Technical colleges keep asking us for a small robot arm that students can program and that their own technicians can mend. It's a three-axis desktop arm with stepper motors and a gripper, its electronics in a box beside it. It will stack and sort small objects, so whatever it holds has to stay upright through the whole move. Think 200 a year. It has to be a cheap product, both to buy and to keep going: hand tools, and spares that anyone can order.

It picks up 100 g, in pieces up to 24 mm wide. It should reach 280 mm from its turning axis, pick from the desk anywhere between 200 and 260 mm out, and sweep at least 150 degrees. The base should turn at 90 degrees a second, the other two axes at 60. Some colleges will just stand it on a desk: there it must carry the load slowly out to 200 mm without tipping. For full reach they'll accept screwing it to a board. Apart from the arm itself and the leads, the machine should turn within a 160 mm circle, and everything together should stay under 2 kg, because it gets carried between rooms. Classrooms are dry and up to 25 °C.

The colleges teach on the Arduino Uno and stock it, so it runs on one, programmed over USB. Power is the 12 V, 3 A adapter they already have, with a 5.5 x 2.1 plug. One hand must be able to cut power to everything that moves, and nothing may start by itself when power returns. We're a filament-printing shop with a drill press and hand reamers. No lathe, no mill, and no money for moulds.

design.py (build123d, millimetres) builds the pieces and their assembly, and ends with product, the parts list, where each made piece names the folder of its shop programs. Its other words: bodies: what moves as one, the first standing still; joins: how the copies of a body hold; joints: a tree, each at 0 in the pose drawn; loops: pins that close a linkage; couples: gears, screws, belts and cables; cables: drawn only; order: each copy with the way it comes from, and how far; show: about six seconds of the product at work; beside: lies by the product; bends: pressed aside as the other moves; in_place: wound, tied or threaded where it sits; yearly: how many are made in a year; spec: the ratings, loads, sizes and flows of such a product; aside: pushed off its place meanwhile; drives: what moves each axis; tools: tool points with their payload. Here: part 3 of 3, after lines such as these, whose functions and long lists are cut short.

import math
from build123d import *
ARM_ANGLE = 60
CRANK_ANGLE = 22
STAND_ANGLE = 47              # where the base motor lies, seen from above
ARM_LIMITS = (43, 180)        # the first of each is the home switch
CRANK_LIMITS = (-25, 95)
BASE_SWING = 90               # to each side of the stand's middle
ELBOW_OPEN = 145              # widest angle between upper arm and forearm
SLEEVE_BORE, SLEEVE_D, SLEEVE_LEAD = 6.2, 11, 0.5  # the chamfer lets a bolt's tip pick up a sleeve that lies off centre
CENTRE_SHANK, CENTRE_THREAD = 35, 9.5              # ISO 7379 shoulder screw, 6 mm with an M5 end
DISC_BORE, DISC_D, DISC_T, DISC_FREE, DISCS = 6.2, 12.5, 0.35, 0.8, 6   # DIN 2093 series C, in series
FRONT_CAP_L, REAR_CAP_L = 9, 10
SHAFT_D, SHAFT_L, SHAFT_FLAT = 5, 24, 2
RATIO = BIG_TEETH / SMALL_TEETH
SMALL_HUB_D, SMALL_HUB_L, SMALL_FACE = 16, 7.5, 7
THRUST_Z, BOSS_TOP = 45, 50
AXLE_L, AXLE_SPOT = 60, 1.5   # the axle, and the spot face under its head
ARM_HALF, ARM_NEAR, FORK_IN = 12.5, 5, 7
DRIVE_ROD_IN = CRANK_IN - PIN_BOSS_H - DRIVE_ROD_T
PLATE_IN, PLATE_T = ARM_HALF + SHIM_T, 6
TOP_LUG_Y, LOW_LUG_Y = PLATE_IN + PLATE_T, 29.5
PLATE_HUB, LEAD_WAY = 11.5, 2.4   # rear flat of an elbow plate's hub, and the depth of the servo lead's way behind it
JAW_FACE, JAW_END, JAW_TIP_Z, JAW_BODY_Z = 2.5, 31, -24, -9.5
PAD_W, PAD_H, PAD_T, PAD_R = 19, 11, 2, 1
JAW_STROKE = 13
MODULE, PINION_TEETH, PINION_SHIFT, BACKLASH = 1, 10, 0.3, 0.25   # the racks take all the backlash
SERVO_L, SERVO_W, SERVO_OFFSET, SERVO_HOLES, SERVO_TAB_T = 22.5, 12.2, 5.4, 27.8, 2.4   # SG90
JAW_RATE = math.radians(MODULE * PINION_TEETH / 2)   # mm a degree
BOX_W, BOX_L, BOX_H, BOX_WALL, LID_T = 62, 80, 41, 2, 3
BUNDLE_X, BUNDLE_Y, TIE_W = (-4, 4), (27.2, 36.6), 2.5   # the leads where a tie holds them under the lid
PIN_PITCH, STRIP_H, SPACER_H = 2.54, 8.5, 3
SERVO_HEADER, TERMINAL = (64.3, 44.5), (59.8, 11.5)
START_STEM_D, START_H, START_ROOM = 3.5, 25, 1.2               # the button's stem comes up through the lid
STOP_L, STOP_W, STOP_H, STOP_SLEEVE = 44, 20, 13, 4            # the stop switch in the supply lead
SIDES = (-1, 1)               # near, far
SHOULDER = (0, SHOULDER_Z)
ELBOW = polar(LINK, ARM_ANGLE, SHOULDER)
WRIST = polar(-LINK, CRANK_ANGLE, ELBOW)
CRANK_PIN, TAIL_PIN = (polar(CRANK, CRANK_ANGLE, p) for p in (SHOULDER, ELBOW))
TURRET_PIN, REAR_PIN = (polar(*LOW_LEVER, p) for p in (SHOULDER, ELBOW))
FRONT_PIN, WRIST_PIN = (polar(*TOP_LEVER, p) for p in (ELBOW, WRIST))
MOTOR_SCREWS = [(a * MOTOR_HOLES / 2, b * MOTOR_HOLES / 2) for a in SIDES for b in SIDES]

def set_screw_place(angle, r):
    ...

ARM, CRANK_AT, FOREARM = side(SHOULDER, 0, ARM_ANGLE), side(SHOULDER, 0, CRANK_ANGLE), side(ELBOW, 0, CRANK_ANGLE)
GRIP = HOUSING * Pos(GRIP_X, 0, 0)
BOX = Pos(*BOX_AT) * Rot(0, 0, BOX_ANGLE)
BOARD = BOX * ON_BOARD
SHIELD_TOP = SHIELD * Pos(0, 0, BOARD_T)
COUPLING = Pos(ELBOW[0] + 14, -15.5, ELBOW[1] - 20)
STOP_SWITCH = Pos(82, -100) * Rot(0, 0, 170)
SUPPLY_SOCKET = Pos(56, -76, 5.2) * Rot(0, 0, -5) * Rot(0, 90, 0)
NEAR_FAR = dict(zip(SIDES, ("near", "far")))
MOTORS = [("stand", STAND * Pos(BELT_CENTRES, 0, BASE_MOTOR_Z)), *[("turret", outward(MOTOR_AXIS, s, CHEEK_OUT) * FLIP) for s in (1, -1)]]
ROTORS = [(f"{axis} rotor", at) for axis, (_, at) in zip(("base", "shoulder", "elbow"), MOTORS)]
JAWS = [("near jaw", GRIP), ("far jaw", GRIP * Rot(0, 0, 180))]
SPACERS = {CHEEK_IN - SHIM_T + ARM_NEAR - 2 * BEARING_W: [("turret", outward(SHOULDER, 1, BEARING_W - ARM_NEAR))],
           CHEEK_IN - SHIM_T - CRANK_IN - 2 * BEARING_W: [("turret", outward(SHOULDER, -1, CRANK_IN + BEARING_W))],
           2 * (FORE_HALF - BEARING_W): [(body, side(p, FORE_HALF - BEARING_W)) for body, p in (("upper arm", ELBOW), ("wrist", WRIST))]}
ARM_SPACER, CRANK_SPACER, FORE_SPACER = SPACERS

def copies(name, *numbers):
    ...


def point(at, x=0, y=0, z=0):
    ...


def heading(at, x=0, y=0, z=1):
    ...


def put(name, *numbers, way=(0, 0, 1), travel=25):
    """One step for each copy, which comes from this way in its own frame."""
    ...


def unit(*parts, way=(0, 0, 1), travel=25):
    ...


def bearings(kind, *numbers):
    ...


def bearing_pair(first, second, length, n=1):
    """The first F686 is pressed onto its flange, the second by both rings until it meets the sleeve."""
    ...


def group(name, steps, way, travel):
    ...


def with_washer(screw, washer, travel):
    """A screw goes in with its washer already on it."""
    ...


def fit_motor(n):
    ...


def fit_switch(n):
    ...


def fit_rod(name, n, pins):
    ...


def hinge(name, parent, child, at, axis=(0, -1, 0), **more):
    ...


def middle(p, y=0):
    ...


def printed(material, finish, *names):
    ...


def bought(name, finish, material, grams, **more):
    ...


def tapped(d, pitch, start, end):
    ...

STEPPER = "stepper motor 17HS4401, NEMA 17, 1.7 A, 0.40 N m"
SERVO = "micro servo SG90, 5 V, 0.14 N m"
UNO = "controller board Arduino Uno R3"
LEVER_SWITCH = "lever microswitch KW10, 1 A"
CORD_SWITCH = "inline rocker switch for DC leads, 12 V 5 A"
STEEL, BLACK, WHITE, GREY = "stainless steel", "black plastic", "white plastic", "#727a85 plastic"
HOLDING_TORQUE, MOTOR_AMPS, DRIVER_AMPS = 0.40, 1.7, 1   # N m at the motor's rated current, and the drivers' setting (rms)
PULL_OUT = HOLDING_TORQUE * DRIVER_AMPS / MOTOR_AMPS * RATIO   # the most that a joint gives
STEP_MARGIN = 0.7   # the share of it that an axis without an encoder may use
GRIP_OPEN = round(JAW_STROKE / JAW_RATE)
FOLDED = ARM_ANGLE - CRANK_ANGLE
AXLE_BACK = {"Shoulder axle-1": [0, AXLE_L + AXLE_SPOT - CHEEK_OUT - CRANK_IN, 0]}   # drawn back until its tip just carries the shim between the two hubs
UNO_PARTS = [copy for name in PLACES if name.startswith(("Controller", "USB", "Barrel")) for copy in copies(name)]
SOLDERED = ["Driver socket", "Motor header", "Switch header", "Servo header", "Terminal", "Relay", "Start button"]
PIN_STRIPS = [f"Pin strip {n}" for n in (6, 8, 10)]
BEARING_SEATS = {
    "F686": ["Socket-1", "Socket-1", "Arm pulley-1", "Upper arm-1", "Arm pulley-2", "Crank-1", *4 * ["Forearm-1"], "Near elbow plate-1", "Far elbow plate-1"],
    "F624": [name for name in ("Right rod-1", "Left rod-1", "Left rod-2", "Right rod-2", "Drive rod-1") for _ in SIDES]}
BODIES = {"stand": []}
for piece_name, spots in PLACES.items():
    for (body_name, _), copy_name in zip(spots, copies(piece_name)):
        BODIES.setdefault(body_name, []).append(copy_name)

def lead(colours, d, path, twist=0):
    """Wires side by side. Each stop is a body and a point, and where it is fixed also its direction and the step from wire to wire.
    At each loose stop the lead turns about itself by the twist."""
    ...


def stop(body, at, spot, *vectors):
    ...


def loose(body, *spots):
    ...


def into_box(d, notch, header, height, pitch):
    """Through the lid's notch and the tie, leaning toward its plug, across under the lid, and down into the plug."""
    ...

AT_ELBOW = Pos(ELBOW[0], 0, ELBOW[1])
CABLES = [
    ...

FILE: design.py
    *lead(("#f08a1c", "#d82a1c", "#5a2c1c"), 1.1, [
        stop("wrist", GRIP, (SERVO_OFFSET - SERVO_L / 2, 0, 20.6), (-1, 0, 0), (0, 1.1, 0)), stop("wrist", GRIP, (-11.3, 0, 26), (0, 0, 1), (0, 1.1, 0)),
        stop("wrist", GRIP, (-5.6, 0, 31.4), (1, 0, 0.1), (0, 1.1, 0)), stop("wrist", GRIP, (40, -5, 34.6), (1, -0.06, 0.13), (0, 0.7, -0.85)),
        stop("forearm", FOREARM, (-62, 21, 8), (1, -0.13, 0)), stop("near plate", AT_ELBOW, (-17, -8, 12.5), (1, 0, 0.25), (0, 1.1, 0)),
        stop("near plate", AT_ELBOW, (2, -9, 17), (1, 0, 0), (0, 1.1, 0)), stop("near plate", AT_ELBOW, (14.5, -12, 12.5), (0.35, -0.6, -0.7), (0.95, 0.55, 0)),
        stop("near plate", AT_ELBOW, (15.5, -PLATE_IN - LEAD_WAY / 2, 5), (0, 0, -1), (1.1, 0, 0)),
        stop("near plate", COUPLING, (0, 0, 0), (0, 0, -1), (2.5, 0, 0))]),
    *lead(("white", "#c8203c", "black"), 1.2, [
        stop("near plate", COUPLING, (0, 0, -30), (0, 0, -1), (2.5, 0, 0)), *loose("turret", (64, -60, 128)),
        *loose("stand", (72, -50, 64), (140, -34, 30), (205, -42, 18), (200, -72, 22), (122, -92, 43), (80, -120, 68)), *into_box(1.2, (-1.4, 35.6), SERVO_HEADER, 8, 2)]),
    *lead(("black", "#c8203c"), 1.5, [
        stop("stand", SUPPLY_SOCKET, (0, 0, 0), (0, 0, -1), (0, 1.5, 0)), *loose("stand", (44, -85, 5)),
        stop("stand", STOP_SWITCH, (STOP_L / 2 + STOP_SLEEVE, 0, STOP_H / 2), (-1, 0, 0), (0, 1.5, 0))]),
    *lead(("#c8203c", "black"), 1.5, [
        stop("stand", STOP_SWITCH, (-STOP_L / 2 - STOP_SLEEVE, 0, STOP_H / 2), (-1, 0, 0), (0, 1.5, 0)), *loose("stand", (117, -111, 17), (103, -118, 42), (83, -128, 61)),
        stop("stand", BOX, (2.1, 35.2, BOX_H + 8), (0, 0, -1), (1.5, 0, 0)), stop("stand", BOX, (2.1, 35.2, BOX_H - TIE_W), (0, 0, -1), (1.5, 0, 0)),
        stop("stand", BOX, (9.2, 37, 29), (1, 0, -1.3), (3, 0, 0)), stop("stand", SHIELD_TOP, (TERMINAL[0] + 3.8, TERMINAL[1], 3.5), (-1, 0, 0), (0, 2 * PIN_PITCH, 0))]),
]

product = {
    "name": "Three-axis desktop robot arm with belt drives and servo gripper",
    "yearly": 200,
    "pieces": {
        **printed("PLA", GREY, "Base ring", "Leg", "Base pulley", "Arm pulley", "Upper arm", "Crank", "Forearm", "Drive rod",
                  "Left rod", "Right rod", "Near elbow plate", "Far elbow plate", "Wrist block", "Gripper housing", "Jaw", "Pinion"),
        **printed("PETG", GREY, "Socket", "Turret", "Switch brace"),  # they touch the motors, which reach 50 C
        **printed("PETG", GREY, "Box"), **printed("PETG", WHITE, "Lid"),  # they shut in the drivers' heat

        "Jaw pad": {"folder": "jaw_pad", "material": "foam", "finish": "black rubber"},
        "Driver board": {"folder": "driver_board", "material": "FR4", "finish": "#b0201c plastic"},
        "Motor front cap": bought(STEPPER, "aluminium", "aluminium", 30, threads=[tapped(3, 0.5, [*p, 0], [*p, -FRONT_CAP_L]) for p in MOTOR_SCREWS]),
        "Motor stator": bought(STEPPER, "black paint", "steel", 115),
        "Motor winding": bought(STEPPER, "copper", "copper", 32),
        "Motor rear cap": bought(STEPPER, "aluminium", "aluminium", 33),
        "Motor socket": bought(STEPPER, WHITE, "PA6", 0.5),
        "Motor bearing": bought(STEPPER, STEEL, "steel", 4.5),
        "Motor tie screw": bought(STEPPER, "zinc steel", "steel", 1.8, threads=[{"male": True, "d": 3, "pitch": 0.5, "from": [0, 0, 0], "to": [0, 0, -30]}]),
        "Motor rotor": bought(STEPPER, STEEL, "steel", 53),
        "Motor plug": bought("plug JST PHR-6", WHITE, "PA6", 0.4),
        "Motor pulley": bought("timing pulley GT2, 20 teeth, 5 mm bore", "aluminium", "aluminium", 5.7,
                               threads=[tapped(3, 0.5, point(set_screw_place(a, SMALL_HUB_D / 2)), point(set_screw_place(a, SHAFT_D / 2))) for a in (0, 90)]),
        "Set screw": {"bought": "ISO4026 M3x5", "finish": "blackened steel"},
        "Belt": bought("timing belt 2GT-200-6", "black rubber", "rubber", 1.6),
        "Servo case": bought(SERVO, "#1a2a9c plastic", "PC", 10),
        "Servo output": bought(SERVO, WHITE, "acetal (POM)", 1),
        "Servo coupling": bought("servo plug and socket, 3 ways", BLACK, "PA6", 1),
        "Home switch": bought(LEVER_SWITCH, BLACK, "PA6", 0.7),
        "Switch lever": bought(LEVER_SWITCH, STEEL, "stainless spring steel 301", 0.1, flexible=True),
        "Thrust race": bought("thrust ball bearing 51105", STEEL, "bearing steel 100Cr6", 34),
        "Thrust washer": bought("thrust ball bearing 51105", STEEL, "bearing steel 100Cr6", 22),
        "F686 outer ring": bought("flanged ball bearing F686ZZ", STEEL, "bearing steel 100Cr6", 2.2),
        "F686 inner ring": bought("flanged ball bearing F686ZZ", STEEL, "bearing steel 100Cr6", 0.8),
        "F624 outer ring": bought("flanged ball bearing F624ZZ", STEEL, "bearing steel 100Cr6", 2.6),
        "F624 inner ring": bought("flanged ball bearing F624ZZ", STEEL, "bearing steel 100Cr6", 0.9),
        **{name: {"bought": f"ISO4762 M6x{length}", "finish": STEEL} for name, length in (("Shoulder axle", AXLE_L), ("Elbow bolt", 45), ("Wrist bolt", 35))},
        "Centre bolt": bought(f"shoulder screw ISO 7379, 6 x {CENTRE_SHANK}, M5", STEEL, "steel", 11,
                              threads=[{"male": True, "d": 5, "pitch": 0.8, "from": [0, 0, -CENTRE_SHANK], "to": [0, 0, -CENTRE_SHANK - CENTRE_THREAD]}]),
        "Disc spring": bought(f"disc spring DIN 2093 C, {DISC_D} x {DISC_BORE} x {DISC_T}, free height {DISC_FREE}", "blackened steel", "spring steel", 0.25),
        **{f"{name} {size}": {"bought": f"{standard} {size}", "finish": STEEL} for name, standard, sizes in (
            ("Lock nut", "ISO10511", ("M6", "M5", "M4", "M3")), ("Nut", "ISO4032", ("M4", "M3")), ("Washer", "ISO7089", ("M4", "M3"))) for size in sizes},
        "Washer M6": bought("shim washer 6 x 10 x 1", STEEL, "steel", 0.4),
        **{f"Screw {size}": {"bought": f"ISO4762 {size}", "finish": STEEL} for size in ("M4x16", "M4x8", "M3x12", "M3x20")},
        **{f"Spacer {length:g}": bought(f"spacer sleeve {SLEEVE_BORE} x {SLEEVE_D} x {length:g}, chamfered", STEEL, "steel", round(0.5 * length, 1)) for length in SPACERS},
        **{f"{kind} motor screw": {"bought": size, "finish": STEEL} for kind, size in (("Base", "ISO4017 M3x10"), ("Upper", "ISO4017 M3x8"), ("Lower", "ISO7380 M3x8"))},
        "Brace screw": {"bought": "TAPPING 2.5x12"}, "Switch screw": {"bought": "TAPPING 2x10"}, "Servo screw": {"bought": "TAPPING 2x8"},
        "Pinion screw": {"bought": "TAPPING 2x6.5"}, "Board screw": {"bought": "TAPPING 2.2x6.5"}, "Lid screw": {"bought": "WOOD 2x10"},
        "Controller": bought(UNO, "#14568c plastic", "FR4", 14),
        "Controller chip": bought(UNO, BLACK, "PA6", 3),
        "USB shell": bought(UNO, STEEL, "steel", 3), "USB tongue": bought(UNO, WHITE, "PA6", 0.3),
        "Barrel socket": bought(UNO, BLACK, "PA6", 1.2), "Barrel pin": bought(UNO, STEEL, "brass", 0.3),
        **{f"Controller strip {n}": bought(UNO, BLACK, "PA6", 0.1 * n) for n in (6, 8, 10)},
        **{f"Pin strip {n}": bought(f"pin header 1 x {n}, 2.54 mm", BLACK, "PA6", 0.07 * n) for n in (6, 8, 10)},
        "Driver socket": bought("socket strip 1 x 8, 2.54 mm", BLACK, "PA6", 0.7),
        "Driver": bought("stepper driver module A4988, 35 V, 2 A", "#1e7a3c plastic", "FR4", 2.5),
        "Heat sink": bought("stick-on heat sink 9 x 9 x 5", "aluminium", "aluminium", 0.6),
        "Motor header": bought("header JST B4B-XH-A, 3 A", WHITE, "PA6", 0.4), "Motor lead plug": bought("plug JST XHP-4, 3 A", WHITE, "PA6", 0.4),
        "Switch header": bought("header JST B2B-PH-K", WHITE, "PA6", 0.2), "Switch lead plug": bought("plug JST PHR-2", WHITE, "PA6", 0.1),
        "Servo header": bought("header JST B3B-PH-K, 2 A", WHITE, "PA6", 0.2), "Servo lead plug": bought("plug JST PHR-3, 2 A", WHITE, "PA6", 0.2),
        "Terminal": bought("screw terminal, 2 ways, 5.08 mm, 10 A", "#1f62d0 plastic", "PA6", 1.8),
        "Relay": bought("slim relay, 12 V coil, one closing contact 5 A, 17.5 x 6.5 x 12.5", BLACK, "PA6", 3),
        "Start button": bought(f"push button for boards, 6 x 6 x {START_H}, 12 V 50 mA", BLACK, "PA6", 0.5),
        "Stop switch": bought(CORD_SWITCH, BLACK, "PA6", 9), "Stop rocker": bought(CORD_SWITCH, "red plastic", "PA6", 1),
        "Cable tie": bought("cable tie 2.5 x 100", BLACK, "PA6", 0.2),
        "Supply socket": bought("inline DC socket 5.5 x 2.1, 12 V 5 A", BLACK, "PVC", 5),
    },
    "bodies": BODIES,
    "joins": [
        *[[f"{kind} outer ring-{n}", seat, "press"] for kind, seats in BEARING_SEATS.items() for n, seat in enumerate(seats, 1)],
        ["Pinion-1", "Servo output-1", "press"],
        *[[copy, "Controller-1", "solder"] for copy in UNO_PARTS if not copy.startswith(("Controller-", "USB tongue", "Barrel pin"))],
        ["USB tongue-1", "USB shell-1", "glue"], ["Barrel pin-1", "Barrel socket-1", "glue"],
        ["Thrust race-1", "Socket-1", "rests"],  # the disc springs' preload holds it on its seat
        *[[pad, jaw, "glue"] for pad, jaw in zip(copies("Jaw pad"), copies("Jaw"))],
        *[[copy, "Driver board-1", "solder"] for name in SOLDERED + PIN_STRIPS for copy in copies(name)],
        *[[f"Heat sink-{n}", f"Driver-{n}", "glue"] for n in (1, 2, 3)],
        # Boards and plugs are pushed in by hand, held by their spring contacts, and pull out again
        *[[copy, copy.replace("Pin", "Controller"), "press"] for name in PIN_STRIPS for copy in copies(name)],
        *[[f"Driver-{(n + 1) // 2}", f"Driver socket-{n}", "press"] for n in range(1, 7)],
        *[[plug, header, "press"] for kind in ("Motor", "Switch", "Servo") for plug, header in zip(copies(f"{kind} lead plug"), copies(f"{kind} header"))],
        *[[f"Motor plug-{n}", f"Motor socket-{n}", "press"] for n in (1, 2, 3)],
    ],
    # The base and the shoulder end at their home switches. The elbow's motor turns the crank, so the elbow's angle is the upper arm's less
    # the crank's: the controller keeps shoulder, elbow and crank each within its range at once, and not every pair of ends is reached
    "joints": [
        hinge("base", "stand", "turret", [0, 0, THRUST_Z], (0, 0, 1), range=[STAND_ANGLE - BASE_SWING, STAND_ANGLE + BASE_SWING]),
        hinge("shoulder", "turret", "upper arm", middle(SHOULDER), range=[a - ARM_ANGLE for a in ARM_LIMITS], after={"elbow": ARM_LIMITS[0] - CRANK_LIMITS[0] - FOLDED}),
        hinge("elbow", "upper arm", "forearm", middle(ELBOW), (0, 1, 0), range=[0, ELBOW_OPEN - FOLDED], after={"shoulder": ELBOW_OPEN + CRANK_LIMITS[0] - ARM_ANGLE}),
        hinge("wrist", "forearm", "wrist", middle(WRIST)),
        hinge("crank", "turret", "crank", middle(SHOULDER, -ARM_HALF), range=[a - CRANK_ANGLE for a in CRANK_LIMITS]),
        hinge("crank pin", "crank", "drive rod", middle(CRANK_PIN, -DRIVE_ROD_IN)),
        *[joint for s, n in NEAR_FAR.items() for joint in (
            hinge(f"{n} plate", "upper arm", f"{n} plate", middle(ELBOW, s * PLATE_IN)),
            hinge(f"{n} turret pin", "turret", f"{n} lower rod", middle(TURRET_PIN, s * (LOW_LUG_Y + 3))),
            hinge(f"{n} front pin", f"{n} plate", f"{n} upper rod", middle(FRONT_PIN, s * (TOP_LUG_Y + 3))))],
        hinge("grip", "wrist", "pinion", point(GRIP), (0, 0, -1), range=[round((PAD_T - JAW_FACE) / JAW_RATE, 1), GRIP_OPEN]),
        *[{"name": f"{n} jaw", "type": "slide", "on": "wrist", "moves": f"{n} jaw", "at": point(GRIP), "axis": [0, s, 0]} for s, n in NEAR_FAR.items()],
        *[hinge(body, parent, body, point(at), heading(at)) for (body, at), (parent, _) in zip(ROTORS, MOTORS)],
    ],
    "loops": [
        {"between": ["drive rod", "forearm"], "at": middle(TAIL_PIN, -DRIVE_ROD_IN), "axis": [0, 1, 0]},
        *[loop for s, n in NEAR_FAR.items() for loop in (
            {"between": [f"{n} lower rod", f"{n} plate"], "at": middle(REAR_PIN, s * (LOW_LUG_Y + 3)), "axis": [0, 1, 0]},
            {"between": [f"{n} upper rod", "wrist"], "at": middle(WRIST_PIN, s * (TOP_LUG_Y + 3)), "axis": [0, 1, 0]})],
    ],
    "couples": [
        {"follows": "base rotor", "drive": "base", "between": ["Motor pulley-1", "Base pulley-1"], "belt": "Belt-1", "ratio": RATIO},
        {"follows": "shoulder rotor", "drive": "shoulder", "between": ["Motor pulley-2", "Arm pulley-1"], "belt": "Belt-2", "ratio": RATIO},
        {"follows": "elbow rotor", "drive": "crank", "between": ["Motor pulley-3", "Arm pulley-2"], "belt": "Belt-3", "ratio": -RATIO},
        *[{"follows": body, "drive": "grip", "ratio": JAW_RATE, "between": [jaw, "Pinion-1"]} for (body, _), jaw in zip(JAWS, copies("Jaw"))],
    ],
    "bends": [["Switch lever-1", "Base pulley-1"], ["Switch lever-2", "Upper arm-1"], ["Switch lever-3", "Crank-1"]],
    "drives": [
        *[{"joint": joint, "by": [f"Motor stator-{n}", f"Motor rotor-{n}"], "rated": round(STEP_MARGIN * PULL_OUT, 2), "peak": round(PULL_OUT, 2), "speed": speed, **more}
          for n, (joint, speed, more) in enumerate((("base", 90, {}), ("shoulder", 60, {}), ("elbow", 60, {"with": "shoulder"})), 1)],
        {"joint": "grip", "by": ["Servo case-1", "Servo output-1"], "rated": 0.05, "peak": 0.14, "speed": 600},
    ],
    # It reaches 320 mm, and carries the payload that far with three M4 screws up through the bench or a board into the nuts in its ring.
    # Standing free it reaches as far empty, and carries the payload slowly out to 230 mm, where its centre of mass is 10 mm inside the ring's edge.
    "tools": [{"on": "Gripper housing-1", "at": point(GRIP, z=JAW_TIP_Z + PAD_H / 2), "payload_kg": 0.1}],
    # 12 V, 3 A: plug-in adapter (not drawn), inline socket, stop switch, twin lead (red is plus), terminal, 3 A fuse, relay contact, diode against reversed leads.
    # Behind these it feeds the three A4988, the 5 V converter and, through a diode, the Uno's VIN: the Uno's own socket and USB feed only the Uno.
    # 5 V, 1 A: converter on the driver board, for the servo. 5 V logic, 50 mA: from the Uno, for the drivers.
    # Stop: the switch lies on the bench and is pressed down with one hand. It cuts all four drives, and the dead servo rail holds the Uno in reset,
    # so the program is lost and the drivers stay disabled until the arm is homed again. There are no brakes: the arm sinks
    # Start: the button feeds the relay's coil, then the relay's own contact holds it, each through a diode. A 5.1 V Zener in the holding line
    # drops the relay at 6.4 V at the latest. The holding line leaves before the diode against reversed leads, so the drivers' capacitors can't feed it
    # Base, shoulder and elbow motor: a driver each, set to 1 A rms and 16 microsteps, by a four-wire ribbon: red and blue from pins 1 and 2 of
    # its header to ways 1 and 4 of the motor's plug, green and black from pins 3 and 4 to ways 6 and 3.
    # Home switches: Uno D9, D10 and D11, by a black twin lead each. Servo: 5 V, ground and Uno D12, by its lead and an extension (brown to black, orange to white).
    # The leads on the arm lie loose, and the servo's coupling hangs by them; each is given to the body that it moves with most
    "cables": CABLES,
    "beside": ["Box-1"],
    # The belts are closed loops, laid on before the turret and the axle go home. The motors' screws stay loose until then, and are tightened
    # with the belts taut: the lower ones on the turret with an L-key, the others with a spanner from the side
    "order": [
        *group("ring", put("Base ring") + put("Nut M4", *range(1, 7)), (0, 0, 1), 10), *put("Nut M4", 13, 14, 15),
        *[step for n in (1, 2, 3) for step in group(f"leg {n}", put("Leg", n) + put("Nut M4", 2 * n + 5, 2 * n + 6, way=(-1, 0, 0), travel=12), (0, 0, 1), 25)],
        *put("Screw M4x8"),
        *group("socket", put("Socket") + bearings("F686", 1, 2) + fit_switch(1) + fit_motor(1), (0, 0, 1), 60),
        *put("Screw M4x16", *range(11, 17)),
        *unit("Thrust race-1", "Thrust washer-1"),
        {"put": ["Belt-1"], "in_place": "wound"},
        *group("turret", put("Turret") + put("Lock nut M4", 1, 5, travel=10) + put("Base pulley", way=(0, 0, -1))
               + [step for n in (1, 2, 3, 4) for step in put("Lock nut M3", n) + put("Screw M3x12", n)] + put("Lock nut M5"), (0, 0, 1), 25),
        *group("centre bolt", put("Centre bolt") + [{"put": [copy], "from": [0, 0, 1], "travel": 50} for copy in copies("Disc spring") + ["Washer M6-4"]], (0, 0, -1), 50),
        *fit_motor(2), *fit_motor(3),
        *group("upper arm", put("Upper arm") + put("Arm pulley", 1) + put("Nut M3", 1, 2, 3, 4) + put("Screw M3x20", 1, 2, 3, 4) + bearing_pair(3, 4, ARM_SPACER), (0, 0, 1), 70),
        {"put": ["Belt-2"], "in_place": "wound"}, *put("Shoulder axle", travel=65),
        {"put": ["Washer M6-1"], "path": [[0, -5, 0], [-40, 0, 0]], "aside": AXLE_BACK},
        {"group": "crank", "steps": put("Crank") + put("Arm pulley", 2) + put("Nut M3", 5, 6, 7, 8) + put("Screw M3x12", 5, 6, 7, 8) + bearing_pair(5, 6, CRANK_SPACER) + put("Lock nut M4", 10)
         + group("drive rod", put("Drive rod") + bearings("F624", 9, 10), (0, 1, 0), 20) + with_washer("Screw M4x16-10", "Washer M4-9", 25)},
        {"put": ["@crank"], "from": [0.5, 0, 0.866], "travel": 70, "aside": AXLE_BACK},
        {"put": ["Belt-3"], "in_place": "wound"}, *put("Lock nut M6", 1),
        *group("brace", put("Switch brace") + fit_switch(2) + fit_switch(3), (1, 0, 0), 40), *put("Brace screw"),
        *group("forearm", put("Forearm") + bearing_pair(7, 8, FORE_SPACER) + bearing_pair(9, 10, FORE_SPACER, 2), heading(ARM, 1, 0, 0), 50),
        *put("Screw M4x16", 9), *put("Lock nut M4", 9),
        *group("far plate", put("Far elbow plate") + bearings("F686", 12) + put("Lock nut M4", 6, 7) + put("Elbow bolt", travel=50) + put("Washer M6", 3, way=(0, 0, -1), travel=45), (0, 1, 0), 50),
        *put("Washer M6", 2),
        *group("near plate", put("Near elbow plate") + bearings("F686", 11) + put("Lock nut M4", 2, 3), (0, -1, 0), 20), *put("Lock nut M6", 2),
        *group("wrist", put("Wrist block") + put("Lock nut M4", 4, 8, travel=8) + put("Nut M3", 9, 10, way=(-1, 0, 0), travel=12), (-1, 0, 0), 35),
        *put("Lock nut M6", 3), *put("Wrist bolt", travel=40),
        *fit_rod("Right rod", 1, (1, 2)), *fit_rod("Left rod", 1, (3, 4)), *fit_rod("Left rod", 2, (5, 6)), *fit_rod("Right rod", 2, (7, 8)),
        # The pinion goes on clocked so that the servo's own end of travel comes just after the jaws are fully open
        *group("gripper", put("Gripper housing") + unit("Servo case-1", "Servo output-1") + put("Servo screw") + put("Jaw", way=(0, -1, 0), travel=50)
               + [{**put("Pinion", way=(0, 0, -1))[0], "aside": {jaw: [0, s * 2 * math.pi * MODULE, 0] for jaw, s in zip(copies("Jaw"), SIDES)}}]
               + put("Pinion screw") + [{"put": [pad], "from": [0, 0, -1], "travel": 15} for pad in copies("Jaw pad")], (-1, 0, 0), 30),
        *put("Screw M3x20", 5, 6),
        *put("Box"),
        {"put": UNO_PARTS, "path": [heading(BOARD, BOX_WALL + 0.3, 0, 0), [0, 0, 45]]}, *put("Board screw", travel=40),
        *group("shield", put("Driver board") + [step for name in PIN_STRIPS for step in put(name, way=(0, 0, -1))]
               + [step for name in SOLDERED + ["Driver", "Heat sink"] for step in put(name)], (0, 0, 1), 35),
        *put("Motor lead plug"), *put("Switch lead plug"), *put("Servo lead plug"), {"put": ["Cable tie-1"], "in_place": "tied"}, *put("Lid"), *put("Lid screw"),
        *put("Motor plug", way=(1, 0, 0), travel=10), *put("Servo coupling", way=(0, -1, 0), travel=8), *unit("Stop switch-1", "Stop rocker-1"), *put("Supply socket"),
    ],
    "show": [
        {"move": {"base": -30, "shoulder": 45, "elbow": 50, "grip": GRIP_OPEN}, "seconds": 1.1},
        {"move": {"shoulder": 105, "elbow": 54}, "seconds": 1},
        {"move": {"grip": 50}, "seconds": 0.4},
        {"move": {"shoulder": 55, "elbow": 70}, "seconds": 0.9},
        {"move": {"base": 62}, "seconds": 1.1},
        {"move": {"shoulder": 105, "elbow": 54}, "seconds": 0.9},
        {"move": {"grip": GRIP_OPEN}, "seconds": 0.3},
        {"move": {"base": 0, "shoulder": 0, "elbow": 0, "grip": 0}, "seconds": 1.6},
    ],
    "spec": {"grams": 1480,  # an estimate: 1,340 for the arm and 140 for the box
             "volts": 12, "watts": 24,
             "work": [{"drive": "grip", "by": "motor", "out": "near jaw", "travel": JAW_STROKE, "newtons": 2, "rated": 50}],
             "loads": [{"joint": joint, "newton_metres": HOLDING_TORQUE * RATIO} for joint in ("base", "shoulder", "elbow")]},
}
